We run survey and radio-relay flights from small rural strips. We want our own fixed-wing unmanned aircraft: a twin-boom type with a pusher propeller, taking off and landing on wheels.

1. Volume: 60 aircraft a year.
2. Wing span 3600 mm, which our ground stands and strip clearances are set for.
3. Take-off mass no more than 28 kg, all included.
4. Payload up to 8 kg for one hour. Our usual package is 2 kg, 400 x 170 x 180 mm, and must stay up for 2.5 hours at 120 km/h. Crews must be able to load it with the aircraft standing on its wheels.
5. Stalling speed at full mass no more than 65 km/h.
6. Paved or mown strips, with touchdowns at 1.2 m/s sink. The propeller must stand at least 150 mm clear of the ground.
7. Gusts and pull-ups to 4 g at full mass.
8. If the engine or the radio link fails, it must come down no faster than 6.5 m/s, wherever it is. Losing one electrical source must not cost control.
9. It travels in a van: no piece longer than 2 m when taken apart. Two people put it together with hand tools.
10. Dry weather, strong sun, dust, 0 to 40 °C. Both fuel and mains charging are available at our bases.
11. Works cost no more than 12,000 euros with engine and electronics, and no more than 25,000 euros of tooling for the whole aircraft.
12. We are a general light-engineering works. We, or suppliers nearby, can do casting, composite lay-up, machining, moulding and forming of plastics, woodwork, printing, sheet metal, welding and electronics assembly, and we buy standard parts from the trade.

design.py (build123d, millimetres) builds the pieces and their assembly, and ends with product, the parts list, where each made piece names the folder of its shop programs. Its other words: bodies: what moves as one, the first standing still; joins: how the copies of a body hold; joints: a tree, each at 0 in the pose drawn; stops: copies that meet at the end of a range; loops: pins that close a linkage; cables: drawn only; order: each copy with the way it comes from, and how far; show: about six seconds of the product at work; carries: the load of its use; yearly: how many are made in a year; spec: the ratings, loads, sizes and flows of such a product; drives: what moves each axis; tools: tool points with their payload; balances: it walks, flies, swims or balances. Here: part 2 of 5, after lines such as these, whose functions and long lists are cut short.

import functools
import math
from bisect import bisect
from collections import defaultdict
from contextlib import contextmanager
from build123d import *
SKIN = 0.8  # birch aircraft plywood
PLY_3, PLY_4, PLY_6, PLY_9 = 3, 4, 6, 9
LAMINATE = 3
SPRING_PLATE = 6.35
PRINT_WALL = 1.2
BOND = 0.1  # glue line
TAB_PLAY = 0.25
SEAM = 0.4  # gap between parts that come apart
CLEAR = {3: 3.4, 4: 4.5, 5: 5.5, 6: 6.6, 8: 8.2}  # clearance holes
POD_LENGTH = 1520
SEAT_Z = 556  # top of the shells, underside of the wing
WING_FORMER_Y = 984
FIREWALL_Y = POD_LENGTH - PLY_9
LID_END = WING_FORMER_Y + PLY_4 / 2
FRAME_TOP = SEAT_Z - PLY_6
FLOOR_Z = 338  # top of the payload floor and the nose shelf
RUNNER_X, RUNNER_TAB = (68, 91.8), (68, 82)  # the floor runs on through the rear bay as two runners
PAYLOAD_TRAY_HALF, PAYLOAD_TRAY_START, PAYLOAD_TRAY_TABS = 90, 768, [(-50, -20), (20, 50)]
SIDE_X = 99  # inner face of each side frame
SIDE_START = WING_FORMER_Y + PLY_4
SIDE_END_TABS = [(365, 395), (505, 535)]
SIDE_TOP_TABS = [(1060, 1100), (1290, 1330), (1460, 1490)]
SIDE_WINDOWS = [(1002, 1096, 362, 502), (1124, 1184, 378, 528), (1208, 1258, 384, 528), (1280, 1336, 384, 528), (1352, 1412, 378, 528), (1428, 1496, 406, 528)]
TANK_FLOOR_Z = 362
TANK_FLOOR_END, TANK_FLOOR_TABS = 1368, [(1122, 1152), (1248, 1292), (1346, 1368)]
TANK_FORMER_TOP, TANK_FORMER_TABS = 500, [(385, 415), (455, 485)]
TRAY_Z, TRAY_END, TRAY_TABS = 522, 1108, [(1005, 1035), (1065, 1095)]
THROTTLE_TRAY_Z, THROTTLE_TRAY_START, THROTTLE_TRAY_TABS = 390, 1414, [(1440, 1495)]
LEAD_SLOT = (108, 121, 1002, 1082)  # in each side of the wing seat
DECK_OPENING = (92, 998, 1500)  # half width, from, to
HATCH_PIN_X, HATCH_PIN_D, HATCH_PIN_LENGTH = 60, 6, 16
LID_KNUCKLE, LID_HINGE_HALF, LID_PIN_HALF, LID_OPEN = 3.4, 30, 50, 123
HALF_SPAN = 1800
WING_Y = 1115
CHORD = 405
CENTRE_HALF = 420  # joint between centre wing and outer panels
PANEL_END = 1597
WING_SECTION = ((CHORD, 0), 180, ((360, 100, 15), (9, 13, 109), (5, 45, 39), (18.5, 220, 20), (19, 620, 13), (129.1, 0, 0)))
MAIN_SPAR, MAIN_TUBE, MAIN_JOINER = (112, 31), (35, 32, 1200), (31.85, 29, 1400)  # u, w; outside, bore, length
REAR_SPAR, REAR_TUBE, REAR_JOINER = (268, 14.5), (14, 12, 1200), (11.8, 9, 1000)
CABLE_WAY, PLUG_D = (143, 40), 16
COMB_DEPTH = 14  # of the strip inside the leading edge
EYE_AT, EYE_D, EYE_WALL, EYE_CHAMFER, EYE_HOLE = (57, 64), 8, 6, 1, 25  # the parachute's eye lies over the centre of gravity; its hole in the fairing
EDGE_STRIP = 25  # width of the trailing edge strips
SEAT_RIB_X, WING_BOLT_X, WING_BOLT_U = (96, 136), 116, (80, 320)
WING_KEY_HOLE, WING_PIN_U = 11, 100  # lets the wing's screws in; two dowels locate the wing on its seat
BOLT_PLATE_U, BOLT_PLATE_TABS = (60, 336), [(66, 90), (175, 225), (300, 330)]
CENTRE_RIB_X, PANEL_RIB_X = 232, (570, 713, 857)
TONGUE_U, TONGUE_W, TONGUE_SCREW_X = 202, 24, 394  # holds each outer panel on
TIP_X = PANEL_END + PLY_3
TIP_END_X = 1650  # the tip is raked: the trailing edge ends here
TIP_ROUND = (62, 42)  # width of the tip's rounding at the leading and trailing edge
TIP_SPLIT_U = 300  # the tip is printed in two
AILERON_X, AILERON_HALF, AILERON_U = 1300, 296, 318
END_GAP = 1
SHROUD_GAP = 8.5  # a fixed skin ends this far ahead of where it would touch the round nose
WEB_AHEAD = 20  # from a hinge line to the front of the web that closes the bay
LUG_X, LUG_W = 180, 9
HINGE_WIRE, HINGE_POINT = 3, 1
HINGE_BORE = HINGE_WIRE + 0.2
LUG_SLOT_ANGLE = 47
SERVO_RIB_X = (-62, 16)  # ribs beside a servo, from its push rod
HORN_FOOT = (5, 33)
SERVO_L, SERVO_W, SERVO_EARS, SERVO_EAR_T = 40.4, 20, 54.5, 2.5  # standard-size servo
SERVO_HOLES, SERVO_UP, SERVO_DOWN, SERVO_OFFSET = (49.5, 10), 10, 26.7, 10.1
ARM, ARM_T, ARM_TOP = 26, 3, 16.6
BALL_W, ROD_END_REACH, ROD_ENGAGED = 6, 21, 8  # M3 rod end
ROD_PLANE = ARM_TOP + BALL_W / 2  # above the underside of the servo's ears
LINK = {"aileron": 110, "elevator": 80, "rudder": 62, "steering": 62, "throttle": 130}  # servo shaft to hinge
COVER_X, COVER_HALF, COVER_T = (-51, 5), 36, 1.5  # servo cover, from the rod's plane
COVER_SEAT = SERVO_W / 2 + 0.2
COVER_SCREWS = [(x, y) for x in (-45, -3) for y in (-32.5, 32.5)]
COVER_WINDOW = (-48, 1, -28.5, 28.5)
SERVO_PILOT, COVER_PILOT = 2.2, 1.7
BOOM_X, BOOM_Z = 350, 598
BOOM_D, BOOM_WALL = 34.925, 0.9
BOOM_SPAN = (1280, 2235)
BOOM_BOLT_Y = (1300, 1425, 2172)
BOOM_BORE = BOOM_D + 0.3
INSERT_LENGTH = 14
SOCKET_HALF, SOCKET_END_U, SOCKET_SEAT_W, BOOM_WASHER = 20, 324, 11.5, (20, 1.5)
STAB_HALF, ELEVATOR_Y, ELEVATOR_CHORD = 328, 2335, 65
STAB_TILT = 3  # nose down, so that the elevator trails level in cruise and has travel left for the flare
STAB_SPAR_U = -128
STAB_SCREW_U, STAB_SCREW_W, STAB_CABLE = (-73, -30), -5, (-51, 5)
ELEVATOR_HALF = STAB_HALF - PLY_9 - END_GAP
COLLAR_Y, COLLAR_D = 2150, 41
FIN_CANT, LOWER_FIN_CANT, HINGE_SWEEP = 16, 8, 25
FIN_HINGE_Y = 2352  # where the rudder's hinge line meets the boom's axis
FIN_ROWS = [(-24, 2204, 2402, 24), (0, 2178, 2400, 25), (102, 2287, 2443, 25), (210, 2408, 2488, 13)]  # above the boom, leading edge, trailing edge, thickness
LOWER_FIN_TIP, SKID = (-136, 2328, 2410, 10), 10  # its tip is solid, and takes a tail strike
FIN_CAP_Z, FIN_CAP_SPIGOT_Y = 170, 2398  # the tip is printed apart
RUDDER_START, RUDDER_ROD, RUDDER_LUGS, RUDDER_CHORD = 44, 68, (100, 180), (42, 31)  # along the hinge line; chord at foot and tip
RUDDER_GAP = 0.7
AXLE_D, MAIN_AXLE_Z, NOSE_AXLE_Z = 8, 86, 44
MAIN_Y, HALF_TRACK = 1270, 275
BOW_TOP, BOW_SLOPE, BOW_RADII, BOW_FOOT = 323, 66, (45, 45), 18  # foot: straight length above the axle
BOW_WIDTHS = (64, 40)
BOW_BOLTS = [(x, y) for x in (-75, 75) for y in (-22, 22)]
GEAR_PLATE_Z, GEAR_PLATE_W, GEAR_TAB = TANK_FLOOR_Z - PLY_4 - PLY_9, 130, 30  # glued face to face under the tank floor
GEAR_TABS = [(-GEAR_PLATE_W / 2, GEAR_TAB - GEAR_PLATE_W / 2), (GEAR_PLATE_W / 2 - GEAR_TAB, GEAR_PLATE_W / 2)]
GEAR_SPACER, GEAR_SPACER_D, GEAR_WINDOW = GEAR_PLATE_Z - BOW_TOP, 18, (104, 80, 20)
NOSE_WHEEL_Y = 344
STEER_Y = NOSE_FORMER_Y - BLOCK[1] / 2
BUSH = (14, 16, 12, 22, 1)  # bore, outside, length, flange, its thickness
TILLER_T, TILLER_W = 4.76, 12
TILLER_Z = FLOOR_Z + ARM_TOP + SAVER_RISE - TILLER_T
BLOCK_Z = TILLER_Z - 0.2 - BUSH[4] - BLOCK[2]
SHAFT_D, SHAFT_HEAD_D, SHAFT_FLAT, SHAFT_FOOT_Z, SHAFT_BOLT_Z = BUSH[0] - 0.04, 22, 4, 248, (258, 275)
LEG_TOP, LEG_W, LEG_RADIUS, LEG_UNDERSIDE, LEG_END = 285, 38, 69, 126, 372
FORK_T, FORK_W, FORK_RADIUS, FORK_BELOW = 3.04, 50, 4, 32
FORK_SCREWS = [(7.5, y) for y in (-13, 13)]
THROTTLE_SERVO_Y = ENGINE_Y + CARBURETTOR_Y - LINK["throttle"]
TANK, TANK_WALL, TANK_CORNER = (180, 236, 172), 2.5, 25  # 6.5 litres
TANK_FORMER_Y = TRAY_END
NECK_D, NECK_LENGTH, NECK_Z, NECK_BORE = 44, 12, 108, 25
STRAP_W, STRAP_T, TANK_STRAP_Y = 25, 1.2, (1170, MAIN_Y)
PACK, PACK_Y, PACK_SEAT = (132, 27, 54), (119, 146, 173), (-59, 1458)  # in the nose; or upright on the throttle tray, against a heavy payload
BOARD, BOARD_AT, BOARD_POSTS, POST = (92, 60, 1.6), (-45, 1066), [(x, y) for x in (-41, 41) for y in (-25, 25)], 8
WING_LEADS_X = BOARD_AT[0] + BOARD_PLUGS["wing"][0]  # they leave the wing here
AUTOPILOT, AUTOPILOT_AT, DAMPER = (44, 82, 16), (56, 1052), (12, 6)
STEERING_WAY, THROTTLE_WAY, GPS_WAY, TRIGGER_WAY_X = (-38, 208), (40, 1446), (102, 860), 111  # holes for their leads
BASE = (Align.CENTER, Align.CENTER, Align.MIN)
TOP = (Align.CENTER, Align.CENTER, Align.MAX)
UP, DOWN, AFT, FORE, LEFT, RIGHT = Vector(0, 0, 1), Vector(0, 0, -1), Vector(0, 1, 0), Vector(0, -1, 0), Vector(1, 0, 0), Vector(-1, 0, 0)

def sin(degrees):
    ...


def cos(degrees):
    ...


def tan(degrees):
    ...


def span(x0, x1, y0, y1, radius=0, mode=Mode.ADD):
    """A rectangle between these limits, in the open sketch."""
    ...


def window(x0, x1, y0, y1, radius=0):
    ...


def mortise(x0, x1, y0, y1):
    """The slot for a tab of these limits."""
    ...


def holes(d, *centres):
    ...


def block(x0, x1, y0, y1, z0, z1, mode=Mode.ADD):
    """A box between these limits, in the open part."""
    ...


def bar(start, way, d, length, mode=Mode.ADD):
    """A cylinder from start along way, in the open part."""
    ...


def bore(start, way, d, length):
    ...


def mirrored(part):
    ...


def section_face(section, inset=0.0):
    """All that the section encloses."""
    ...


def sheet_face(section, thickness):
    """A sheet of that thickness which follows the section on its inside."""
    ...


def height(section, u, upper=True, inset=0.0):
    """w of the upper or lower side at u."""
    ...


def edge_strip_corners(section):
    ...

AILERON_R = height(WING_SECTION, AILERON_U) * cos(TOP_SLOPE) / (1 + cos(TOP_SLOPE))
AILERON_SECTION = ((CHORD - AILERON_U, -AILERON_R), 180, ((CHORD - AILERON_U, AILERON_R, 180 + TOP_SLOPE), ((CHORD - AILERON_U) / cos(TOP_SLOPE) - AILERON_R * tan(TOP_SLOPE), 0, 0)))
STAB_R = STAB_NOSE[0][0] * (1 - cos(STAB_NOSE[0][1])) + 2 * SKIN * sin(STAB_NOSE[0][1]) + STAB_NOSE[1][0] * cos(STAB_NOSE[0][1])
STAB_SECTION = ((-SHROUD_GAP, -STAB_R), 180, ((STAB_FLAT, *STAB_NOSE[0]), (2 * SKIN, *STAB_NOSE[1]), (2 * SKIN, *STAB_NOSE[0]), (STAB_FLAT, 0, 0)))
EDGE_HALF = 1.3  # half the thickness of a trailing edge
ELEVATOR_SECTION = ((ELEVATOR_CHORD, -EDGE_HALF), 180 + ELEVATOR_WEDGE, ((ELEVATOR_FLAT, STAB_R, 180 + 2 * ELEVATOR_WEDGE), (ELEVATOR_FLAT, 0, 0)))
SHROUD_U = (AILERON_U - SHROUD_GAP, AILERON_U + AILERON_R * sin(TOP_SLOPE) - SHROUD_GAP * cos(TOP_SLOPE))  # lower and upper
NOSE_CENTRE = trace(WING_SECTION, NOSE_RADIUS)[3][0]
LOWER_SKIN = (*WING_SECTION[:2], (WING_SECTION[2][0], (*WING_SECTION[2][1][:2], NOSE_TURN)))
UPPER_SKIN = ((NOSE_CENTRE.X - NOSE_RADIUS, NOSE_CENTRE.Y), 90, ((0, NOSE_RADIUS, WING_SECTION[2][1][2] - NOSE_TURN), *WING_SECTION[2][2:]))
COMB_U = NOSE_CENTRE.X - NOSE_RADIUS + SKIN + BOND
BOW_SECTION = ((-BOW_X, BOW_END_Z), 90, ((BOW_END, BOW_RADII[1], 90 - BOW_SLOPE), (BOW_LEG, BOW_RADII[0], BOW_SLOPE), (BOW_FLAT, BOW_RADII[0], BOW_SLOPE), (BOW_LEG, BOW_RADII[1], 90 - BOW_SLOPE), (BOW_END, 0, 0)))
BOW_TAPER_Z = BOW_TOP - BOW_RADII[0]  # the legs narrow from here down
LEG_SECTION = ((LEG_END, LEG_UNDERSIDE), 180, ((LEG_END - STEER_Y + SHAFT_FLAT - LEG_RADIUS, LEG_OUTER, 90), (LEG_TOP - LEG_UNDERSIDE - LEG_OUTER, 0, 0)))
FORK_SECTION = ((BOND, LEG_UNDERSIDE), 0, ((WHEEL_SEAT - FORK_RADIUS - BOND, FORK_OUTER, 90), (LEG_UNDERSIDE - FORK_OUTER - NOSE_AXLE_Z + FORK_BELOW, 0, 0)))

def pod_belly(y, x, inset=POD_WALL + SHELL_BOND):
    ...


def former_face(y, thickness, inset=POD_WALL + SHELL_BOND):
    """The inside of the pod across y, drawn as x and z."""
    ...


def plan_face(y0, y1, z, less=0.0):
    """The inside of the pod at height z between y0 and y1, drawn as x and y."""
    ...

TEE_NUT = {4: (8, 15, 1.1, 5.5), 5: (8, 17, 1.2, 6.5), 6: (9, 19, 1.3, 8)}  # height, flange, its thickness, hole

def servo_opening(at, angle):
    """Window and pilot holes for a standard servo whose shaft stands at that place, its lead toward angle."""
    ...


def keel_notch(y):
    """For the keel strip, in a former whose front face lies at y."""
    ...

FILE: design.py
def make_side_frame():
    belly = lambda y: pod_belly(y, SIDE_X + PLY_4) + BOND
    with BuildPart() as frame:
        with BuildSketch():
            Polygon((SIDE_START, belly(SIDE_START)), (FIREWALL_Y, belly(FIREWALL_Y)), (FIREWALL_Y, FRAME_TOP), (SIDE_START, FRAME_TOP), align=None)
            for tab in SIDE_END_TABS:
                span(WING_FORMER_Y, POD_LENGTH, *tab)
            for tab in SIDE_TOP_TABS:
                span(*tab, FRAME_TOP, SEAT_Z - TAB_PLAY)
            for opening in SIDE_WINDOWS:
                window(*opening, 16)
            for tabs, z, t in ((TANK_FLOOR_TABS, TANK_FLOOR_Z, PLY_4), (TRAY_TABS, TRAY_Z, PLY_4), (THROTTLE_TRAY_TABS, THROTTLE_TRAY_Z, PLY_6)):
                for tab in tabs:
                    mortise(*tab, z - t, z)
            for tab in TANK_FORMER_TABS:
                mortise(TANK_FORMER_Y, TANK_FORMER_Y + PLY_4, *tab)
            for y0, y1 in GEAR_TABS:
                mortise(MAIN_Y + y0, MAIN_Y + y1, GEAR_PLATE_Z, GEAR_PLATE_Z + PLY_9)
        extrude(amount=PLY_4)
    return frame.part


def shelf_between_sides(y0, y1, tabs):
    span(-SIDE_X, SIDE_X, y0, y1)
    for tab in tabs:
        span(-SIDE_X - PLY_4, SIDE_X + PLY_4, *tab)


def make_tank_floor():
    with BuildPart() as floor:
        with BuildSketch():
            shelf_between_sides(TANK_FORMER_Y + PLY_4, TANK_FLOOR_END, TANK_FLOOR_TABS)
            for side in (1, -1):
                for y in TANK_STRAP_Y:
                    window(side * TANK[0] / 2, side * (TANK[0] / 2 + PLY_4), y - STRAP_W / 2 - 1, y + STRAP_W / 2 + 1)
            holes(TEE_NUT[5][1] + 1, *[(x, MAIN_Y + y) for x, y in BOW_BOLTS])  # for the gear's blind nuts
            with Locations((0, MAIN_Y)):
                RectangleRounded(*GEAR_WINDOW, mode=Mode.SUBTRACT)
            with Locations((0, TANK_STRAP_Y[0] - 12)):
                with GridLocations(1, 38, 1, 2):
                    SlotOverall(140, 22, mode=Mode.SUBTRACT)
        extrude(amount=PLY_4)
    return floor.part


def make_tank_former():
    """Stops the tank from sliding forward, and the payload from sliding aft."""
    with BuildPart() as former:
        with BuildSketch():
            shelf_between_sides(0, TANK_FORMER_TOP, TANK_FORMER_TABS)
            add(former_face(TANK_FORMER_Y, PLY_4), mode=Mode.INTERSECT)
            keel_notch(TANK_FORMER_Y)
            for side in (1, -1):
                mortise(side * RUNNER_TAB[0], side * RUNNER_TAB[1], FLOOR_Z - PLY_4, FLOOR_Z)
            for x0, x1 in PAYLOAD_TRAY_TABS:
                window(x0 - 1, x1 + 1, FLOOR_Z - 1, FLOOR_Z + PLY_4 + SEAM)
            with Locations((0, (TANK_FLOOR_Z + TANK_FORMER_TOP) / 2)):
                with GridLocations(1, 42, 1, 3):
                    SlotOverall(160, 24, mode=Mode.SUBTRACT)
        extrude(amount=PLY_4)
    return former.part


def make_equipment_tray():
    with BuildPart() as tray:
        with BuildSketch():
            shelf_between_sides(SIDE_START, TRAY_END, TRAY_TABS)
            holes(CLEAR[3], *[(BOARD_AT[0] + x, BOARD_AT[1] + y) for x, y in BOARD_POSTS])
            with Locations(BOARD_AT):
                RectangleRounded(62, 44, 10, mode=Mode.SUBTRACT)
            with Locations(AUTOPILOT_AT):
                RectangleRounded(40, 44, 10, mode=Mode.SUBTRACT)
        extrude(amount=PLY_4)
    return tray.part


def make_throttle_tray():
    with BuildPart() as tray:
        with BuildSketch():
            shelf_between_sides(THROTTLE_TRAY_START, FIREWALL_Y, THROTTLE_TRAY_TABS)
            servo_opening((0, THROTTLE_SERVO_Y), 90)
            for way in (1, -1):
                edge = PACK_SEAT[0] + way * PACK[2] / 2
                window(edge, edge + way * PLY_6, PACK_SEAT[1] - STRAP_W / 2 - 1, PACK_SEAT[1] + STRAP_W / 2 + 1)  # for the packs' strap
            holes(12, THROTTLE_WAY)
        extrude(amount=PLY_6)
    return tray.part


def make_gear_plate():
    """Its four tabs lie in closed mortises of the side frames, which take the wheels' drag."""
    with BuildPart() as plate:
        with BuildSketch():
            shelf_between_sides(-GEAR_PLATE_W / 2, GEAR_PLATE_W / 2, GEAR_TABS)
            holes(TEE_NUT[5][3], *BOW_BOLTS)
            RectangleRounded(*GEAR_WINDOW, mode=Mode.SUBTRACT)
            for side in (1, -1):
                window(side * TANK[0] / 2, side * (SIDE_X + 1), -STRAP_W / 2 - 1, STRAP_W / 2 + 1)  # for the rear tank strap
        extrude(amount=PLY_9)
    return plate.part


def make_wing_seat():
    half, start, end = DECK_OPENING
    with BuildPart() as seat:
        with BuildSketch():
            add(plan_face(LID_END, POD_LENGTH, SEAT_Z))
            window(-half, half, start, end, 15)
            for side in (1, -1):
                for tab in SIDE_TOP_TABS:
                    mortise(side * SIDE_X, side * (SIDE_X + PLY_4), *tab)
                window(side * LEAD_SLOT[0], side * LEAD_SLOT[1], *LEAD_SLOT[2:], 4)
                holes(TEE_NUT[6][3] + TAB_PLAY, *[(side * WING_BOLT_X, WING_Y + u) for u in WING_BOLT_U])
                holes(HATCH_PIN_D + 0.3, (side * WING_BOLT_X, WING_Y + WING_PIN_U))
        extrude(amount=PLY_6)
    return seat.part


def make_fuel_tank():
    """Stands on z = 0, the neck aft."""
    with BuildPart() as tank:
        for wall, mode in ((0, Mode.ADD), (TANK_WALL, Mode.SUBTRACT)):
            add(tank_body(wall), mode=mode)
        bore((0, TANK[1] / 2, NECK_Z), AFT, NECK_BORE, 2 * NECK_LENGTH)
    return tank.part


def tank_body(wall=0.0):
    with BuildPart() as body:
        with Locations((0, 0, TANK[2] / 2)):
            Box(*(size - 2 * wall for size in TANK))
        fillet(body.edges(), TANK_CORNER - wall)
        bar((0, TANK[1] / 2 - 10, NECK_Z), AFT, NECK_D - 2 * wall, 10 + NECK_LENGTH - wall)
        fillet(body.edges().filter_by(GeomType.CIRCLE).filter_by(lambda edge: edge.is_closed).sort_by(Axis.Y)[0], 4 + wall)
        fillet(body.edges().group_by(Axis.Y)[-1], 6 - wall)
    return body.part


# ======== Wing. Skins lie along x with u as y and w as z; ribs are drawn as u and w
def boom_slot():
    """Where a boom comes through the upper skin: x from the boom's axis, and u, of one edge."""
    radius, axis, start = BOOM_D / 2 + 0.5, BOOM_Z - SEAT_Z, BOOM_SPAN[0] - WING_Y - 0.5
    half = lambda u: math.sqrt(max(radius**2 - min(abs(height(WING_SECTION, u, True, inset) - axis) for inset in (0, SKIN)) ** 2, 0))
    end = next(u for u in range(round(start) + 60, CHORD) if half(u) == 0)
    return [(half(u), u) for u in (start + (end - 3 - start) * k for k in (0, 0.08, 0.2, 0.35, 0.5, 0.65, 0.8, 0.9, 0.96, 1))], end


def boom_slot_face():
    edge, end = boom_slot()
    points = [*edge, (0, end + 1), *[(-x, u) for x, u in edge[::-1]]]
    return Face(Wire([Edge.make_spline(points), Edge.make_line(points[-1], points[0])]))


def lower_skin_holes():
    """x, u and diameter."""
    out = [(WING_LEADS_X, CABLE_WAY[0] - 4, 30)]
    for side in (1, -1):
        out += [(side * WING_BOLT_X, u, CLEAR[6]) for u in (*WING_BOLT_U, WING_PIN_U)]
        out += [(side * BOOM_X, y - WING_Y, 10.5) for y in BOOM_BOLT_Y[:2]] + [(side * TONGUE_SCREW_X, TONGUE_U, CLEAR[5])]
    return out


WING_KEY_HOLES = [(side * WING_BOLT_X, u) for side in (1, -1) for u in WING_BOLT_U]
LUG_SLOT = (SPRING_PLATE / 2 + 0.3, EYE_AT[0] - EYE_D / 2 - EYE_WALL - 0.5, EYE_AT[0] + EYE_D / 2 + EYE_WALL + 0.5)  # half width, from, to


def make_centre_skin():
    """The upper one."""
    with BuildPart() as skin:
        with BuildSketch(Plane.YZ):
            add(sheet_face(UPPER_SKIN, SKIN))
        extrude(amount=CENTRE_HALF, both=True)
        with BuildSketch():
            with Locations(*WING_KEY_HOLES):
                Circle(WING_KEY_HOLE / 2)
            with Locations((BOOM_X, 0), (-BOOM_X, 0)):
                add(boom_slot_face())
            span(-LUG_SLOT[0], *LUG_SLOT)
        extrude(amount=70, mode=Mode.SUBTRACT)
    return skin.part


def make_centre_lower_skin():
    with BuildPart() as skin:
        with BuildSketch(Plane.YZ):
            add(sheet_face(LOWER_SKIN, SKIN))
        extrude(amount=CENTRE_HALF, both=True)
        for x, u, d in lower_skin_holes():
            bore((x, u, -1), UP, d, 5)
    return skin.part


def cover_opening(x, hinge_u, link):
    """Limits of a servo cover's opening in a skin, for a push rod at x."""
    middle = hinge_u - link + SERVO_L / 2 - SERVO_OFFSET
    return x + COVER_X[0] - 0.3, x + COVER_X[1] + 0.3, middle - COVER_HALF - 0.3, middle + COVER_HALF + 0.3


BAY_X = AILERON_X - AILERON_HALF - END_GAP  # the aileron's bay begins here


def panel_skin(section, shroud_u):
    with BuildPart() as skin:
        with BuildSketch(Plane.YZ.offset(CENTRE_HALF + SEAM)):
            add(sheet_face(section, SKIN))
        extrude(amount=PANEL_END - CENTRE_HALF - SEAM, dir=LEFT)
        block(BAY_X, TIP_X, shroud_u, CHORD + 5, -5, 60, Mode.SUBTRACT)
    return skin.part


def make_left_panel_skin():
    """The upper one."""
    return panel_skin(UPPER_SKIN, SHROUD_U[1])


def make_right_panel_skin():
    return mirrored(make_left_panel_skin())


def make_left_lower_skin():
    with BuildPart() as skin:
        add(panel_skin(LOWER_SKIN, SHROUD_U[0]))
        with BuildSketch():
            span(*cover_opening(AILERON_X, AILERON_U, LINK["aileron"]), 4)
        extrude(amount=5, both=True, mode=Mode.SUBTRACT)
    return skin.part


def make_right_lower_skin():
    return mirrored(make_left_lower_skin())


SOCKET_RIB_X = (BOOM_X - SOCKET_HALF - PLY_3 / 2, BOOM_X + SOCKET_HALF + PLY_3 / 2)
BAY_RIB_X = [AILERON_X + x for x in (-LUG_X, *SERVO_RIB_X, LUG_X)]


def nose_comb(x0, x1, thin_ribs, thick_ribs):
    """Lies inside the leading edge: its notches set the ribs at their stations, and both skins are glued to its front."""
    with BuildPart() as comb:
        with BuildSketch():
            span(x0, x1, COMB_U, COMB_U + COMB_DEPTH)
            for stations, thickness in ((thin_ribs, PLY_3), (thick_ribs, PLY_6)):
                for x in stations:
                    mortise(x - thickness / 2, x + thickness / 2, COMB_U + COMB_DEPTH / 2, COMB_U + COMB_DEPTH)
        extrude(amount=PLY_3)
    return comb.part


def make_centre_nose_comb():
    both = lambda *stations: [side * x for x in stations for side in (1, -1)]
    return nose_comb(-CENTRE_HALF, CENTRE_HALF, both(CENTRE_RIB_X, *SOCKET_RIB_X), both(*SEAT_RIB_X, CENTRE_HALF - PLY_6 / 2))


def make_panel_nose_comb():
    return nose_comb(CENTRE_HALF + SEAM, PANEL_END, (*PANEL_RIB_X, BAY_X - PLY_3 / 2, *BAY_RIB_X), [CENTRE_HALF + SEAM + PLY_6 / 2])


def rib_blank(end=CHORD - EDGE_STRIP, inset=SKIN + BOND, windows=("nose", "middle", "tail"), cable=PLUG_D):
    with BuildSketch() as blank:
        add(section_face(WING_SECTION, inset))
        window(end, CHORD + 5, -5, 70)
        holes(MAIN_TUBE[0] + BOND, MAIN_SPAR)
        holes(REAR_TUBE[0] + BOND, REAR_SPAR)
        holes(cable, CABLE_WAY)
        if inset:
            mortise(0, COMB_U + COMB_DEPTH / 2, NOSE_CENTRE.Y - PLY_3 / 2, NOSE_CENTRE.Y + PLY_3 / 2)
        for name, u0, u1, low in (("nose", 30, 84, 12), ("middle", 160, 248, 11), ("tail", 284, 308, 9)):
            if name in windows:
                with BuildSketch(mode=Mode.SUBTRACT) as opening:
                    Polygon((u0, low), (u1, low), (u1, height(WING_SECTION, u1) - low), (u0, height(WING_SECTION, u0) - low), align=None)
                    fillet(opening.vertices(), 5)
    return blank.sketch


def make_rib():
    with BuildPart() as rib:
        with BuildSketch():
            add(rib_blank())
            holes(HINGE_WIRE + BOND, (AILERON_U, AILERON_R))  # bears the hinge wire where the rib closes the aileron's bay
        extrude(amount=PLY_3)
    return rib.part


def make_aileron_bay_rib():
    with BuildPart() as rib:
        with BuildSketch():
            add(rib_blank(AILERON_U - WEB_AHEAD, windows=("nose", "middle")))
        extrude(amount=PLY_3)
    return rib.part


def make_seat_rib():
    with BuildPart() as rib:
        with BuildSketch():
            add(rib_blank(windows=()))
            window(162, 246, 16, 38, 10)
            for u0, u1 in BOLT_PLATE_TABS:
                window(u0 - TAB_PLAY / 2, u1 + TAB_PLAY / 2, 0, SKIN + PLY_6)
        extrude(amount=PLY_6)
    return rib.part


def make_joint_rib():
    """Closes the centre wing and each outer panel at their joint."""
    with BuildPart() as rib:
        with BuildSketch():
            add(rib_blank(windows=("nose", "tail")))
            mortise(TONGUE_U - TONGUE_W / 2, TONGUE_U + TONGUE_W / 2, SKIN + PLY_9, SKIN + PLY_9 + SPRING_PLATE)
            window(168, 236, 26, 40, 6)
        extrude(amount=PLY_6)
    return rib.part


def make_cap_rib():
    with BuildPart() as rib:
        with BuildSketch():
            add(rib_blank(CHORD + 1, 0))
            holes(HINGE_WIRE + BOND, (AILERON_U, AILERON_R))
        extrude(amount=PLY_3)
    return rib.part


def make_bolt_plate():
    half = (SEAT_RIB_X[1] - SEAT_RIB_X[0] - PLY_6) / 2
    with BuildPart() as plate:
        with BuildSketch():
            span(-half, half, *BOLT_PLATE_U)
            for tab in BOLT_PLATE_TABS:
                span(-half - PLY_6, half + PLY_6, *tab)
            holes(CLEAR[6], *[(0, u) for u in WING_BOLT_U])
            holes(HATCH_PIN_D + BOND, (0, WING_PIN_U))
            window(-8, 8, 114, 290, 7)
        extrude(amount=PLY_6)
    return plate.part


def screw_well(u):
    """Stands on the bolt plate and reaches the upper skin: it leads a wing screw to its hole, and keeps the washer there."""
    with BuildPart() as well:
        bar((0, u, SKIN + PLY_6), UP, WING_KEY_HOLE + 2 * PRINT_WALL + 0.4, 70)
        bar((0, u, SKIN + PLY_6), UP, 18, 4)
        with BuildSketch(Plane.YZ):
            add(section_face(WING_SECTION, SKIN))
        extrude(amount=20, both=True, mode=Mode.INTERSECT)
        bore((0, u, 0), UP, WING_KEY_HOLE, 80)
        bore((0, u, SKIN + PLY_6), UP, 12.4, 2)
    return well.part


def make_front_screw_well():
    return screw_well(WING_BOLT_U[0])


def make_rear_screw_well():
    return screw_well(WING_BOLT_U[1])


def make_parachute_lug():
    """Threaded on both centre spars, so that the opening shock, 2.7 kN at cruise, goes the way of the flight loads."""
    (u, w), eye, (main_u, main_w), (rear_u, rear_w) = EYE_AT, EYE_D / 2 + EYE_WALL, MAIN_SPAR, REAR_SPAR
    with BuildPart() as lug:
        with BuildSketch():
            Polygon((u - eye, w), (u - eye, main_w + 6), (main_u - 12, main_w - 14), (main_u + 10, main_w - 19), (rear_u, rear_w - 4), (rear_u, rear_w + 4),
                    (main_u + 10, main_w + 3), (main_u, main_w + 22), (u + eye, main_w + 22), (u + eye, w), align=None)
            for at, radius in ((EYE_AT, eye), (MAIN_SPAR, MAIN_TUBE[0] / 2 + 6), (REAR_SPAR, REAR_TUBE[0] / 2 + 6)):
                with Locations(at):
                    Circle(radius)
            holes(EYE_D, EYE_AT)
            holes(MAIN_TUBE[0] + 2 * BOND, MAIN_SPAR)
            holes(REAR_TUBE[0] + 2 * BOND, REAR_SPAR)
        extrude(amount=SPRING_PLATE)
        chamfer(lug.edges().filter_by(GeomType.CIRCLE).filter_by(lambda edge: abs(edge.radius - EYE_D / 2) < 0.01), EYE_CHAMFER)  # spares the riser
    return lug.part


def make_tongue_pad():
    with BuildPart() as pad:
        with BuildSketch():
            span(BOOM_X + SOCKET_HALF + PLY_3 - TONGUE_SCREW_X, CENTRE_HALF - PLY_6 - TONGUE_SCREW_X, -18, 18)
            holes(CLEAR[5], (0, 0))
        extrude(amount=PLY_9)
    return pad.part


def make_wing_tongue():
    """Its head lies behind the panel's root rib; the screw's thread is at the origin."""
    root = CENTRE_HALF + SEAM + PLY_6 - TONGUE_SCREW_X
    with BuildPart() as tongue:
        with BuildSketch():
            span(-12, root + 8, -TONGUE_W / 2, TONGUE_W / 2, 6)
            span(root, root + 8, -TONGUE_W / 2 - 10, TONGUE_W / 2 + 10, 2)
            holes(5, (0, 0))
        extrude(amount=SPRING_PLATE)
    return tongue.part


def make_boom_socket():
    """Lies about the boom's plane, between two ribs, with an eye on the main spar."""
    axis, start = BOOM_Z - SEAT_Z, BOOM_SPAN[0] - WING_Y
    with BuildPart() as socket:
        bar((0, start - 10, axis), AFT, BOOM_BORE + 4, SOCKET_END_U - start + 10)
        block(-1.5, 1.5, MAIN_SPAR[0], SOCKET_END_U, 0, axis - BOOM_D / 2)
        bar((-SOCKET_HALF, *MAIN_SPAR), LEFT, MAIN_TUBE[0] + 5, 2 * SOCKET_HALF)
        for y in BOOM_BOLT_Y[:2]:
            bar((0, y - WING_Y, 0), UP, BOOM_WASHER[0] + 4, axis)
            block(-SOCKET_HALF, SOCKET_HALF, y - WING_Y - 11, y - WING_Y + 11, 0, axis)  # glued to the ribs
        with BuildSketch(Plane.YZ):
            add(section_face(WING_SECTION, SKIN + BOND))
        extrude(amount=2 * SOCKET_HALF, both=True, mode=Mode.INTERSECT)
        bore((0, start, axis), AFT, BOOM_BORE, CHORD)
        bore((0, start, axis), FORE, PLUG_D, 11)  # the tail's plug and its slack go back through here
        for spar, tube in ((MAIN_SPAR, MAIN_TUBE), (REAR_SPAR, REAR_TUBE)):
            bore((-SOCKET_HALF, *spar), LEFT, tube[0] + 2 * BOND, 2 * SOCKET_HALF)
        for y in BOOM_BOLT_Y[:2]:
            bore((0, y - WING_Y, 0), UP, CLEAR[5], axis)
            bore((0, y - WING_Y, 0), UP, BOOM_WASHER[0] + 0.4, SOCKET_SEAT_W)
    return socket.part


def edge_strip(section, length):
    """Spruce wedge inside a trailing edge, centred on x = 0."""
    with BuildPart() as strip:
        with BuildSketch(Plane.YZ):
            Polygon(*edge_strip_corners(section), align=None)
        extrude(amount=length / 2, both=True)
    return strip.part


STRIPS = {"centre": (WING_SECTION, 2 * CENTRE_HALF), "panel": (WING_SECTION, BAY_X - CENTRE_HALF - SEAM), "aileron": (AILERON_SECTION, 2 * AILERON_HALF), "elevator": (ELEVATOR_SECTION, 2 * ELEVATOR_HALF)}


def make_centre_edge_strip():
    return edge_strip(*STRIPS["centre"])


def make_panel_edge_strip():
    return edge_strip(*STRIPS["panel"])


def make_aileron_edge_strip():
    return edge_strip(*STRIPS["aileron"])


def make_elevator_edge_strip():
    return edge_strip(*STRIPS["elevator"])


def tip_body(u0, u1, inset=0.0):
    """From x = 0 outward, between u0 and u1: wing sections on planes that swing round to the raked edge, and thin down toward it."""
    reach = (HALF_SPAN - TIP_X, TIP_END_X - TIP_X)
    with BuildSketch() as root:
        add(section_face(WING_SECTION, inset))
        span(u0, u1, -10, 80, mode=Mode.INTERSECT)
    outline = root.face().outer_wire()
    nose_w, edge_w = 17, EDGE_HALF
    stations = [(inset, inset, 1)]
    stations += [(*(r - b + (b - inset) * sin(a) / sin(78) for r, b in zip(reach, TIP_ROUND)), cos(a)) for a in (0, 14, 28, 42, 56, 67, 78)[:6 if inset else 7]]
    sections = []
    for front, back, k in stations:
        thin = k - (1 - k) * 2 * inset / (height(WING_SECTION, min(u1, CHORD - 40)) - 2 * inset)  # so that the wall stays as thick
        sections.append(outline.transform_geometry(Matrix([[(back - front) / CHORD, 0, 1, front], [1, 0, 0, 0], [(1 - k) * (edge_w - nose_w) / CHORD, thin, 0, (1 - k) * nose_w + (1 - thin) * inset]])))
    return Solid.make_loft(sections[:2], ruled=True).fuse(Solid.make_loft(sections[1:]))


def tip_piece(u0, u1):
    with BuildPart() as tip:
        add(tip_body(u0, u1))
        add(tip_body(u0 + PRINT_WALL, min(u1 - PRINT_WALL, CHORD - 40), PRINT_WALL), mode=Mode.SUBTRACT)
    return tip.part


@functools.cache
def make_left_wing_tip():
    with BuildPart() as tip:
        add(tip_piece(-10, TIP_SPLIT_U))
        for spar, tube in ((MAIN_SPAR, MAIN_TUBE), (REAR_SPAR, REAR_TUBE)):
            bore((-1, *spar), LEFT, tube[0] + 2 * BOND, 6)  # the spars locate it
        for u in (55, 170, 215):
            bore((-1, u, 26), LEFT, 30, 6)  # lets the powder out
    return tip.part


def make_right_wing_tip():
    return mirrored(make_left_wing_tip())


def make_left_tip_tail():
    with BuildPart() as tail:
        add(tip_piece(TIP_SPLIT_U, CHORD + 10))
        for u in (AILERON_U + 14, AILERON_U + 28):
            bore((-1, u, 9), LEFT, 9, 6)
    return tail.part


def make_right_tip_tail():
    return mirrored(make_left_tip_tail())


# ======== Ailerons, elevator and stabiliser, each about its hinge line
HORN_X = (BALL_W / 2, BALL_W / 2 + LAMINATE)  # faces of a horn, from the push rod
LUG_FACE_X = (LUG_X + PLY_3 / 2, LUG_X + PLY_3 / 2 + LAMINATE)  # faces of a hinge lug, from the middle of the surface


def surface_skin(section, half):
    with BuildPart() as skin:
        with BuildSketch(Plane.YZ):
            add(sheet_face(section, SKIN))
        extrude(amount=half, both=True)
        for side in (1, -1):
            with BuildSketch(Plane.YZ.offset(side * sum(LUG_FACE_X) / 2)):
                Polygon((0, 0), (-20, 20 * tan(LUG_SLOT_ANGLE)), (-20, -20 * tan(LUG_SLOT_ANGLE)), align=None)
            extrude(amount=LAMINATE / 2 + 0.5, both=True, mode=Mode.SUBTRACT)
            block(side * (HORN_X[0] - BOND), side * (HORN_X[1] + BOND), HORN_FOOT[0] - 0.4, HORN_FOOT[1] + 0.4, -20, -4, Mode.SUBTRACT)
    return skin.part


def make_aileron_skin():
    return surface_skin(AILERON_SECTION, AILERON_HALF)


def make_elevator_skin():
    return surface_skin(ELEVATOR_SECTION, ELEVATOR_HALF)


def surface_rib(section, thickness, hole):
    with BuildPart() as rib:
        with BuildSketch():
            add(section_face(section, SKIN + BOND))
            window(section[0][0] - EDGE_STRIP, 200, -50, 50)
            holes(hole, (0, 0))
        extrude(amount=thickness)
    return rib.part


def make_aileron_rib():
    return surface_rib(AILERON_SECTION, LAMINATE, HINGE_BORE)


def make_aileron_horn_rib():
    return surface_rib(AILERON_SECTION, PLY_6, 6)


def make_elevator_rib():
    return surface_rib(ELEVATOR_SECTION, LAMINATE, HINGE_BORE)


def make_elevator_horn_rib():
    return surface_rib(ELEVATOR_SECTION, PLY_6, 6)


def make_control_horn():
    with BuildPart() as horn:
        with BuildSketch():
            Polygon((HORN_FOOT[0], 1), (HORN_FOOT[0], -16), (-3, -ARM + 3.5), (1.5, -ARM - 4.5), (HORN_FOOT[1], -16), (HORN_FOOT[1], 1), align=None)
            with Locations((0, -ARM)):
                Circle(5)
            holes(3.1, (0, -ARM))
        extrude(amount=LAMINATE)
    return horn.part


def make_hinge_lug():
    with BuildPart() as lug:
        with BuildSketch():
            span(-62, -WEB_AHEAD, -11, 11, 3)
            span(-WEB_AHEAD - 5, 0, -LUG_W / 2, LUG_W / 2)
            Circle(LUG_W / 2)
            holes(HINGE_WIRE + BOND, (0, 0))
            holes(REAR_TUBE[0] + BOND, (REAR_SPAR[0] - AILERON_U, REAR_SPAR[1] - AILERON_R))
        extrude(amount=LAMINATE)
    return lug.part


def hinge_web(half, low, high):
    """Closes a bay ahead of a control surface; drawn as x and w about the hinge line."""
    with BuildPart() as web:
        with BuildSketch():
            span(-half, half, low, high)
            for side in (1, -1):
                mortise(side * LUG_FACE_X[0], side * LUG_FACE_X[1], -LUG_W / 2, LUG_W / 2)
        extrude(amount=PLY_3)
    return web.part


def make_aileron_web():
    return hinge_web(AILERON_HALF + END_GAP, SKIN + BOND - AILERON_R, height(WING_SECTION, AILERON_U - WEB_AHEAD + PLY_3, True, SKIN + BOND) - AILERON_R)


def make_elevator_web():
    return hinge_web(ELEVATOR_HALF + END_GAP, SKIN + BOND - STAB_R, STAB_R - SKIN - BOND)


def make_stabiliser_skin():
    with BuildPart() as skin:
        with BuildSketch(Plane.YZ):
            add(sheet_face(STAB_SECTION, SKIN))
        extrude(amount=STAB_HALF, both=True)
        with BuildSketch():
            span(*cover_opening(0, 0, LINK["elevator"]), 4)
        extrude(amount=-20, mode=Mode.SUBTRACT)
    return skin.part


def make_stabiliser_rib():
    with BuildPart() as rib:
        with BuildSketch():
            add(section_face(STAB_SECTION, SKIN + BOND))
            window(-WEB_AHEAD, 10, -20, 20)
            holes(REAR_TUBE[0] + BOND, (STAB_SPAR_U, 0))
            window(-114, -66, -7.5, 7.5, 7)
        extrude(amount=PLY_3)
    return rib.part


def make_stabiliser_end_rib():
    inside = STAB_R - SKIN - BOND
    with BuildPart() as rib:
        with BuildSketch():
            add(section_face(STAB_SECTION, SKIN + BOND))
            span(-SHROUD_GAP, 0, -inside, inside)
            Circle(inside)
            holes(REAR_TUBE[0] + BOND, (STAB_SPAR_U, 0))
            holes(HINGE_WIRE + BOND, (0, 0))
            holes(TEE_NUT[4][3], *[(u, STAB_SCREW_W) for u in STAB_SCREW_U])
            holes(9, STAB_CABLE)
        extrude(amount=PLY_9)
    return rib.part


def wire(length):
    """Pointed at both ends, so that it finds the holes."""
    with BuildPart() as pin:
        Cylinder(HINGE_WIRE / 2, length, align=BASE)
        chamfer(pin.edges().filter_by(GeomType.CIRCLE), HINGE_POINT)
    return pin.part


RUDDER_END = FIN_ROWS[-1][0] / cos(FIN_CANT) / cos(HINGE_SWEEP)  # along the hinge line, to the tip
WIRES = {"aileron": 2 * (AILERON_HALF + END_GAP + PLY_3), "elevator": 2 * STAB_HALF - 1, "rudder": round(RUDDER_END) - RUDDER_START + 8, "lid": 2 * LID_PIN_HALF}


def make_aileron_hinge_wire():
    return wire(WIRES["aileron"])


def make_elevator_hinge_wire():
    return wire(WIRES["elevator"])


def make_rudder_hinge_wire():
    return wire(WIRES["rudder"])


def make_lid_hinge_wire():
    return wire(WIRES["lid"])


def make_servo_cover():
    """Carries a servo on its side, the shaft along x at z = 0, and closes the opening in the skin."""
    with BuildPart() as cover:
        with BuildSketch(Plane.XY.offset(-COVER_SEAT)):
            span(*COVER_X, -COVER_HALF, COVER_HALF, 4)
            window(-BALL_W / 2 - ARM_T - 1, -BALL_W / 2 + 1, -23, 23, 2)  # for the arm, whichever way round the servo lies
            holes(2.5, *COVER_SCREWS)
        extrude(amount=-COVER_T)
        for way in (1, -1):
            block(-ROD_PLANE - 10, -ROD_PLANE, way * (SERVO_L / 2 + 0.3), way * (COVER_WINDOW[3] - 0.3), -COVER_SEAT, SERVO_W / 2 - 1)
            for z in (-SERVO_HOLES[1] / 2, SERVO_HOLES[1] / 2):
                bore((-ROD_PLANE, way * SERVO_HOLES[0] / 2, z), RIGHT, SERVO_PILOT + 0.1, 10)
    return cover.part


def make_servo_frame():
    """Glued inside a skin between two ribs; takes the cover's screws."""
    with BuildPart() as frame:
        with BuildSketch():
            span(SERVO_RIB_X[0] + PLY_3 / 2, SERVO_RIB_X[1] - PLY_3 / 2, -COVER_HALF - 5, COVER_HALF + 5)
            window(*COVER_WINDOW, 0.5)
            holes(COVER_PILOT, *COVER_SCREWS)
        extrude(amount=PLY_6)
    return frame.part

# ======== Booms and fins. A fin is built about its boom's axis, x outboard, y as on the aircraft.
def make_boom():
    with BuildPart() as boom:
        bar((0, 0, 0), AFT, BOOM_D, BOOM_SPAN[1] - BOOM_SPAN[0])
        bore((0, 0, 0), AFT, BOOM_D - 2 * BOOM_WALL, BOOM_SPAN[1] - BOOM_SPAN[0])
        for y in BOOM_BOLT_Y:
            bore((0, y - BOOM_SPAN[0], 0), DOWN, 5.2, BOOM_D)
    return boom.part


INSERT_D = 33


def make_crush_insert():
    """Glued inside a boom at each bolt; the leads run through its bore."""
    with BuildPart() as insert:
        Cylinder(INSERT_D / 2, INSERT_LENGTH)
        chamfer(insert.edges().filter_by(GeomType.CIRCLE).group_by(Axis.Z)[-1], 0.5)
        Hole(PLUG_D / 2)
        bore((0, 0, 0), AFT, 5, INSERT_D)
    return insert.part


def make_boom_bulkhead():
    """Carries a socket in each end of a boom."""
    with BuildPart() as bulkhead:
        with BuildSketch():
            Circle(INSERT_D / 2)
            holes(PLUG_D, (0, 0))
        extrude(amount=PLY_3)
    return bulkhead.part


FIN_NORMAL, FIN_UP = Vector(cos(FIN_CANT), 0, -sin(FIN_CANT)), Vector(sin(FIN_CANT), 0, cos(FIN_CANT))
HINGE_WAY = FIN_UP * cos(HINGE_SWEEP) + AFT * sin(HINGE_SWEEP)
HINGE_PLANE = Plane(origin=(0, FIN_HINGE_Y, 0), x_dir=FIN_NORMAL, z_dir=HINGE_WAY)  # x outboard, y toward the trailing edge, z up the hinge line
RUDDER_KINK = FIN_ROWS[2][0] / cos(FIN_CANT) / cos(HINGE_SWEEP)
FIN_HALF = FIN_ROWS[1][3] / 2
FIN_COVER_Y = SERVO_L / 2 - SERVO_OFFSET - LINK["rudder"]
FIN_SCREW_SEAT = -2
STAB_ROOT = Plane(origin=(0, ELEVATOR_Y, 0), x_dir=LEFT, z_dir=(0, -sin(STAB_TILT), cos(STAB_TILT)))  # the stabiliser's x, u and w
FIN_CAP_SEAT, FIN_CAP_SPIGOT = Plane(origin=(FIN_CAP_Z * tan(FIN_CANT), FIN_CAP_SPIGOT_Y, FIN_CAP_Z)), (30, 9)


def fin_section(z, front, back, thickness, inset=0.0):
    """Round nose, flat sides and a wedge behind the hinge line, level at z."""
    cant = FIN_CANT if z >= 0 else LOWER_FIN_CANT
    x, half, nose = abs(z) * tan(cant), thickness / 2 / cos(FIN_CANT) - inset, 0.7 * thickness
    knee = FIN_HINGE_Y + z / cos(FIN_CANT) * tan(HINGE_SWEEP) if z >= 0 else back - 0.25 * (back - front) - 8 * (thickness < 20)
    end = back - inset * 1.1 * (back - knee) / (thickness / 2)
    at = lambda across, y: Vector(x + across, y, z)
    tip, shoulder, edge = front + 1.5 * inset, front + nose, 0.6
    return Wire([Edge.make_bezier(at(-half, shoulder), at(-half, (4 * tip - shoulder) / 3), at(half, (4 * tip - shoulder) / 3), at(half, shoulder)),
                 *Wire.make_polygon([at(half, shoulder), at(half, knee), at(edge, end), at(-edge, end), at(-half, knee), at(-half, shoulder)], close=False).edges()])


def fin_blade(rows, inset=0.0):
    return Solid.make_loft([fin_section(*row, inset) for row in rows], ruled=True)


def between(a, b, z):
    return tuple(p + (q - p) * (z - a[0]) / (b[0] - a[0]) for p, q in zip(a, b))


def rudder_size(h):
    """Nose radius and chord at h along the hinge line."""
    radius = FIN_HALF + (FIN_ROWS[-1][3] / 2 - FIN_HALF) * max(h - RUDDER_KINK, 0) / (RUDDER_END - RUDDER_KINK)
    return radius, between((RUDDER_START, RUDDER_CHORD[0]), (RUDDER_END, RUDDER_CHORD[1]), h)[1]


def rudder_blade(h0, h1, inset=0.0):
    wires = []
    for h in (h0, *[RUDDER_KINK] * (h0 < RUDDER_KINK < h1), h1):
        radius, chord = rudder_size(h)
        wedge = math.degrees(math.asin((radius - 0.6) / chord))
        x, y, end = (radius - inset) * cos(wedge), (radius - inset) * sin(wedge), chord - inset / sin(wedge)
        wires.append(Wire([Edge.make_three_point_arc((x, y, h), (0, inset - radius, h), (-x, y, h)), *Wire.make_polygon([(-x, y, h), (-0.6, end, h), (0.6, end, h), (x, y, h)], close=False).edges()]))
    return Solid.make_loft(wires, ruled=True)


def rudder_room(more=0.0):
    """What the rudder sweeps, in the hinge's plane."""
    wires = []
    for h in (RUDDER_START - RUDDER_GAP - more, RUDDER_KINK, RUDDER_END + 20):
        radius = rudder_size(h)[0] + RUDDER_GAP + more
        x, y = radius * cos(32), -radius * sin(32)
        wires.append(Wire([Edge.make_three_point_arc((x, y, h), (0, -radius, h), (-x, y, h)), *Wire.make_polygon([(-x, y, h), (-30, y, h), (-30, 80, h), (30, 80, h), (30, y, h), (x, y, h)], close=False).edges()]))
    return Solid.make_loft(wires, ruled=True)


def fin_root(inset=0.0):
    """The collar round the boom, which tapers away into the fin."""
    start = BOOM_SPAN[1] if inset else COLLAR_Y
    radius = 15.5 if inset else COLLAR_D / 2
    with BuildPart() as root:
        with BuildSketch():
            Polygon((0, start), (radius - 1.5 * (not inset), start), (radius, start + 3), (radius, BOOM_SPAN[1] + 10), (9 - inset, 2320 - 12 * inset), (0, 2320 - 12 * inset), align=None)
        revolve(axis=Axis.Y)
    return root.part


@functools.cache
def make_left_fin():
    inboard = STAB_HALF - BOOM_X
    cover_plane = Plane(origin=HINGE_PLANE.from_local_coords((-FIN_HALF, FIN_COVER_Y, RUDDER_ROD)), x_dir=HINGE_WAY, z_dir=FIN_NORMAL)
    with BuildPart() as room:
        add(fin_blade([between(*FIN_ROWS[:2], FIN_ROWS[0][0] - 1), *FIN_ROWS[1:3], between(*FIN_ROWS[2:], FIN_CAP_Z - PRINT_WALL)], PRINT_WALL))
        bore((0, COLLAR_Y, 0), AFT, COLLAR_D - 1, BOOM_SPAN[1] + 2 - COLLAR_Y)
        add(fin_root(PRINT_WALL))
        with BuildSketch(STAB_ROOT):
            span(inboard - 1, 0, BOOM_SPAN[1] + 12 - ELEVATOR_Y, -8)
        extrude(amount=STAB_R - 2.5, both=True)
        add(HINGE_PLANE * rudder_room(PRINT_WALL), mode=Mode.SUBTRACT)
        with Locations(HINGE_PLANE * Pos(0, 0, RUDDER_START)):
            Cylinder(4.5, 16, align=TOP, mode=Mode.SUBTRACT)  # boss for the hinge wire
        with BuildSketch(cover_plane):
            span(COVER_X[0] - 2, COVER_X[1] + 2, -COVER_HALF - 2, COVER_HALF + 2, 5)
        extrude(amount=COVER_T + 5.5, mode=Mode.SUBTRACT)  # seat of the servo cover
        for u in STAB_SCREW_U:
            bore(STAB_ROOT.from_local_coords((inboard - 2, u, STAB_SCREW_W)), LEFT, 11, 50)  # bosses for the stabiliser's screws
    with BuildPart() as fin:
        add(fin_blade([*FIN_ROWS[:3], between(*FIN_ROWS[2:], FIN_CAP_Z)]))
        add(fin_root())
        with BuildSketch(Plane.YZ.offset(inboard)):
            with Locations(Location((ELEVATOR_Y, 0), STAB_TILT)):
                add(section_face(STAB_SECTION))
                span(-SHROUD_GAP, 6, -STAB_R, STAB_R)
        extrude(amount=-inboard, dir=LEFT)
        bar((0, BOOM_BOLT_Y[2], 0), DOWN, 13, COLLAR_D / 2 + 3)
        add(room.part, mode=Mode.SUBTRACT)
        add(HINGE_PLANE * rudder_room(), mode=Mode.SUBTRACT)
        with BuildSketch(FIN_CAP_SEAT):
            SlotOverall(*(size + 2 * BOND for size in FIN_CAP_SPIGOT), 90)
        extrude(amount=-2 * PRINT_WALL, mode=Mode.SUBTRACT)
        for h in RUDDER_LUGS:
            with BuildSketch(HINGE_PLANE.offset(h)):
                Circle(3.4)
                span(-2, 2, -rudder_size(h)[0] - RUDDER_GAP - 0.8, 0)
            extrude(amount=4, both=True)
        with Locations(HINGE_PLANE * Pos(0, 0, RUDDER_START - 12)):
            Cylinder((HINGE_WIRE + BOND) / 2, RUDDER_END, align=BASE, mode=Mode.SUBTRACT)
        with BuildSketch(cover_plane.offset(-1)):
            span(COVER_X[0] - 0.3, COVER_X[1] + 0.3, -COVER_HALF - 0.3, COVER_HALF + 0.3, 4)
        extrude(amount=COVER_T + 1, mode=Mode.SUBTRACT)
        with BuildSketch(cover_plane):
            span(*COVER_WINDOW)
            with Locations(*COVER_SCREWS):
                Circle((COVER_PILOT + 0.1) / 2)
        extrude(amount=COVER_T + 6, mode=Mode.SUBTRACT)
        bore((0, COLLAR_Y, 0), AFT, BOOM_BORE, BOOM_SPAN[1] - COLLAR_Y)
        with Locations(Plane(origin=(0, COLLAR_Y, 0), z_dir=AFT)):
            Cone(BOOM_BORE / 2 + 0.6, BOOM_BORE / 2 - 0.4, 1, align=BASE, mode=Mode.SUBTRACT)  # lead-in
        bore((0, BOOM_BOLT_Y[2], 0), DOWN, CLEAR[5], COLLAR_D)
        for u in STAB_SCREW_U:
            bore(STAB_ROOT.from_local_coords((inboard, u, STAB_SCREW_W)), LEFT, CLEAR[4], 50)
            bore(STAB_ROOT.from_local_coords((FIN_SCREW_SEAT, u, STAB_SCREW_W)), LEFT, 8, 50)
    return fin.part


def make_right_fin():
    return mirrored(make_left_fin())


def make_left_fin_cap():
    rows = lambda inset: [between(*FIN_ROWS[2:], z) for z in (FIN_CAP_Z + inset, FIN_ROWS[3][0] - inset)]
    with BuildPart() as room:
        add(fin_blade(rows(PRINT_WALL), PRINT_WALL))
        add(HINGE_PLANE * rudder_room(PRINT_WALL), mode=Mode.SUBTRACT)
    with BuildPart() as cap:
        add(fin_blade(rows(0)))
        add(room.part, mode=Mode.SUBTRACT)
        add(HINGE_PLANE * rudder_room(), mode=Mode.SUBTRACT)
        with BuildSketch(FIN_CAP_SEAT):
            SlotOverall(*FIN_CAP_SPIGOT, 90)
        extrude(amount=-4)
        with BuildSketch(FIN_CAP_SEAT):
            SlotOverall(*(size - 2 * PRINT_WALL for size in FIN_CAP_SPIGOT), 90)
        extrude(amount=4, both=True, mode=Mode.SUBTRACT)  # lets the powder out
    return cap.part


def make_right_fin_cap():
    return mirrored(make_left_fin_cap())


@functools.cache
def make_left_lower_fin():
    """A piece of its own, glued into the fin's open foot."""
    foot = FIN_ROWS[0]
    with BuildPart() as fin:
        add(fin_blade([LOWER_FIN_TIP, foot]))
        with BuildSketch(Plane.XY.offset(foot[0] - 2)):
            span(-5, 11, 2250, 2335, 4)
        extrude(amount=7)  # spigot
        add(fin_blade([between(LOWER_FIN_TIP, foot, z) for z in (LOWER_FIN_TIP[0] + SKID, foot[0] - PRINT_WALL)], PRINT_WALL), mode=Mode.SUBTRACT)
        with BuildSketch(Plane.XY.offset(foot[0] - 3)):
            span(-3.5, 9.5, 2252, 2333, 3)
        extrude(amount=10, mode=Mode.SUBTRACT)
    return fin.part


def make_right_lower_fin():
    return mirrored(make_left_lower_fin())


@functools.cache
def make_left_rudder():
    """About its hinge line, which is z."""
    ends = [RUDDER_START - 4, *RUDDER_LUGS, RUDDER_END - 8]
    tip = Plane(origin=(0, 0, RUDDER_END), z_dir=(UP.dot(HINGE_PLANE.x_dir), UP.dot(HINGE_PLANE.y_dir), UP.dot(HINGE_WAY)))
    with BuildPart() as rudder:
        add(rudder_blade(RUDDER_START, RUDDER_END + 20))
        split(bisect_by=tip, keep=Keep.BOTTOM)
        for low, high in zip(ends, ends[1:]):
            add(rudder_blade(low + 7, high - 7, PRINT_WALL), mode=Mode.SUBTRACT)
        for h in RUDDER_LUGS:
            block(-20, 20, -20, 4.2, h - 4.3, h + 4.3, Mode.SUBTRACT)
        bore((0, 0, RUDDER_START), UP, HINGE_BORE + 0.1, RUDDER_END)
        bore((0, 10, RUDDER_START), UP, 4.5, RUDDER_LUGS[1] - RUDDER_START + 10)  # lets the powder out
        for way in (1, -1):
            with BuildSketch(Plane.XY.offset(RUDDER_ROD + way * HORN_X[0])):
                Polygon((0.6 - FIN_HALF, 0), (-6, 22), (-12, 22), (-ARM - 2, 4.5), (-ARM + 1, -4.8), align=None)
                with Locations((-ARM, 0)):
                    Circle(5)
                holes(3.2, (-ARM, 0))
            extrude(amount=way * LAMINATE, dir=UP)
    return rudder.part


def make_right_rudder():
    return mirrored(make_left_rudder())


# ======== Landing gear
def make_main_bow():
    """Across x, about y = 0, at its height on the aircraft."""
    top, foot = BOW_WIDTHS[0] / 2, BOW_WIDTHS[1] / 2
    with BuildPart() as bow:
        with BuildSketch(Plane.XZ):
            add(sheet_face(BOW_SECTION, SPRING_PLATE))
        extrude(amount=top, both=True)
        with BuildSketch(Plane.YZ):
            Polygon((-foot, MAIN_AXLE_Z), (foot, MAIN_AXLE_Z), (foot, MAIN_AXLE_Z + BOW_FOOT), (top, BOW_TAPER_Z), (top, BOW_TOP + 1), (-top, BOW_TOP + 1), (-top, BOW_TAPER_Z), (-foot, MAIN_AXLE_Z + BOW_FOOT), align=None)
            with Locations((0, MAIN_AXLE_Z)):
                Circle(foot)
            holes(CLEAR[8], (0, MAIN_AXLE_Z))
        extrude(amount=HALF_TRACK, both=True, mode=Mode.INTERSECT)
        for x, y in BOW_BOLTS:
            bore((x, y, BOW_TOP), DOWN, CLEAR[5], SPRING_PLATE)
    return bow.part


def make_nose_leg():
    with BuildPart() as leg:
        with BuildSketch(Plane.YZ):
            add(sheet_face(LEG_SECTION, SPRING_PLATE))
        extrude(amount=LEG_W / 2, both=True)
        fillet(leg.edges().filter_by(Axis.Z).group_by(Axis.Y)[-1], 4)
        for z in SHAFT_BOLT_Z:
            bore((0, STEER_Y, z), FORE, CLEAR[5], 20)
        for x, y in FORK_SCREWS:
            for side in (1, -1):
                bore((side * x, NOSE_WHEEL_Y + y, LEG_UNDERSIDE), UP, 5, SPRING_PLATE)
    return leg.part


def make_fork_cheek():
    """Two of them make the fork, whose legs are too long to bend in one piece."""
    with BuildPart() as cheek:
        with BuildSketch(Plane.XZ):
            add(sheet_face(FORK_SECTION, FORK_T))
        extrude(amount=FORK_W / 2, both=True)
        fillet(cheek.edges().filter_by(Axis.X).group_by(Axis.Z)[0], 6)
        bore((0, 0, NOSE_AXLE_Z), LEFT, CLEAR[8], 40)
        for x, y in FORK_SCREWS:
            bore((x, y, LEG_UNDERSIDE), DOWN, CLEAR[5], FORK_T)
    return cheek.part


SHAFT_SHOULDER_Z = BLOCK_Z - BUSH[4]
SHAFT_TOP_Z = TILLER_Z + TILLER_T - 0.3
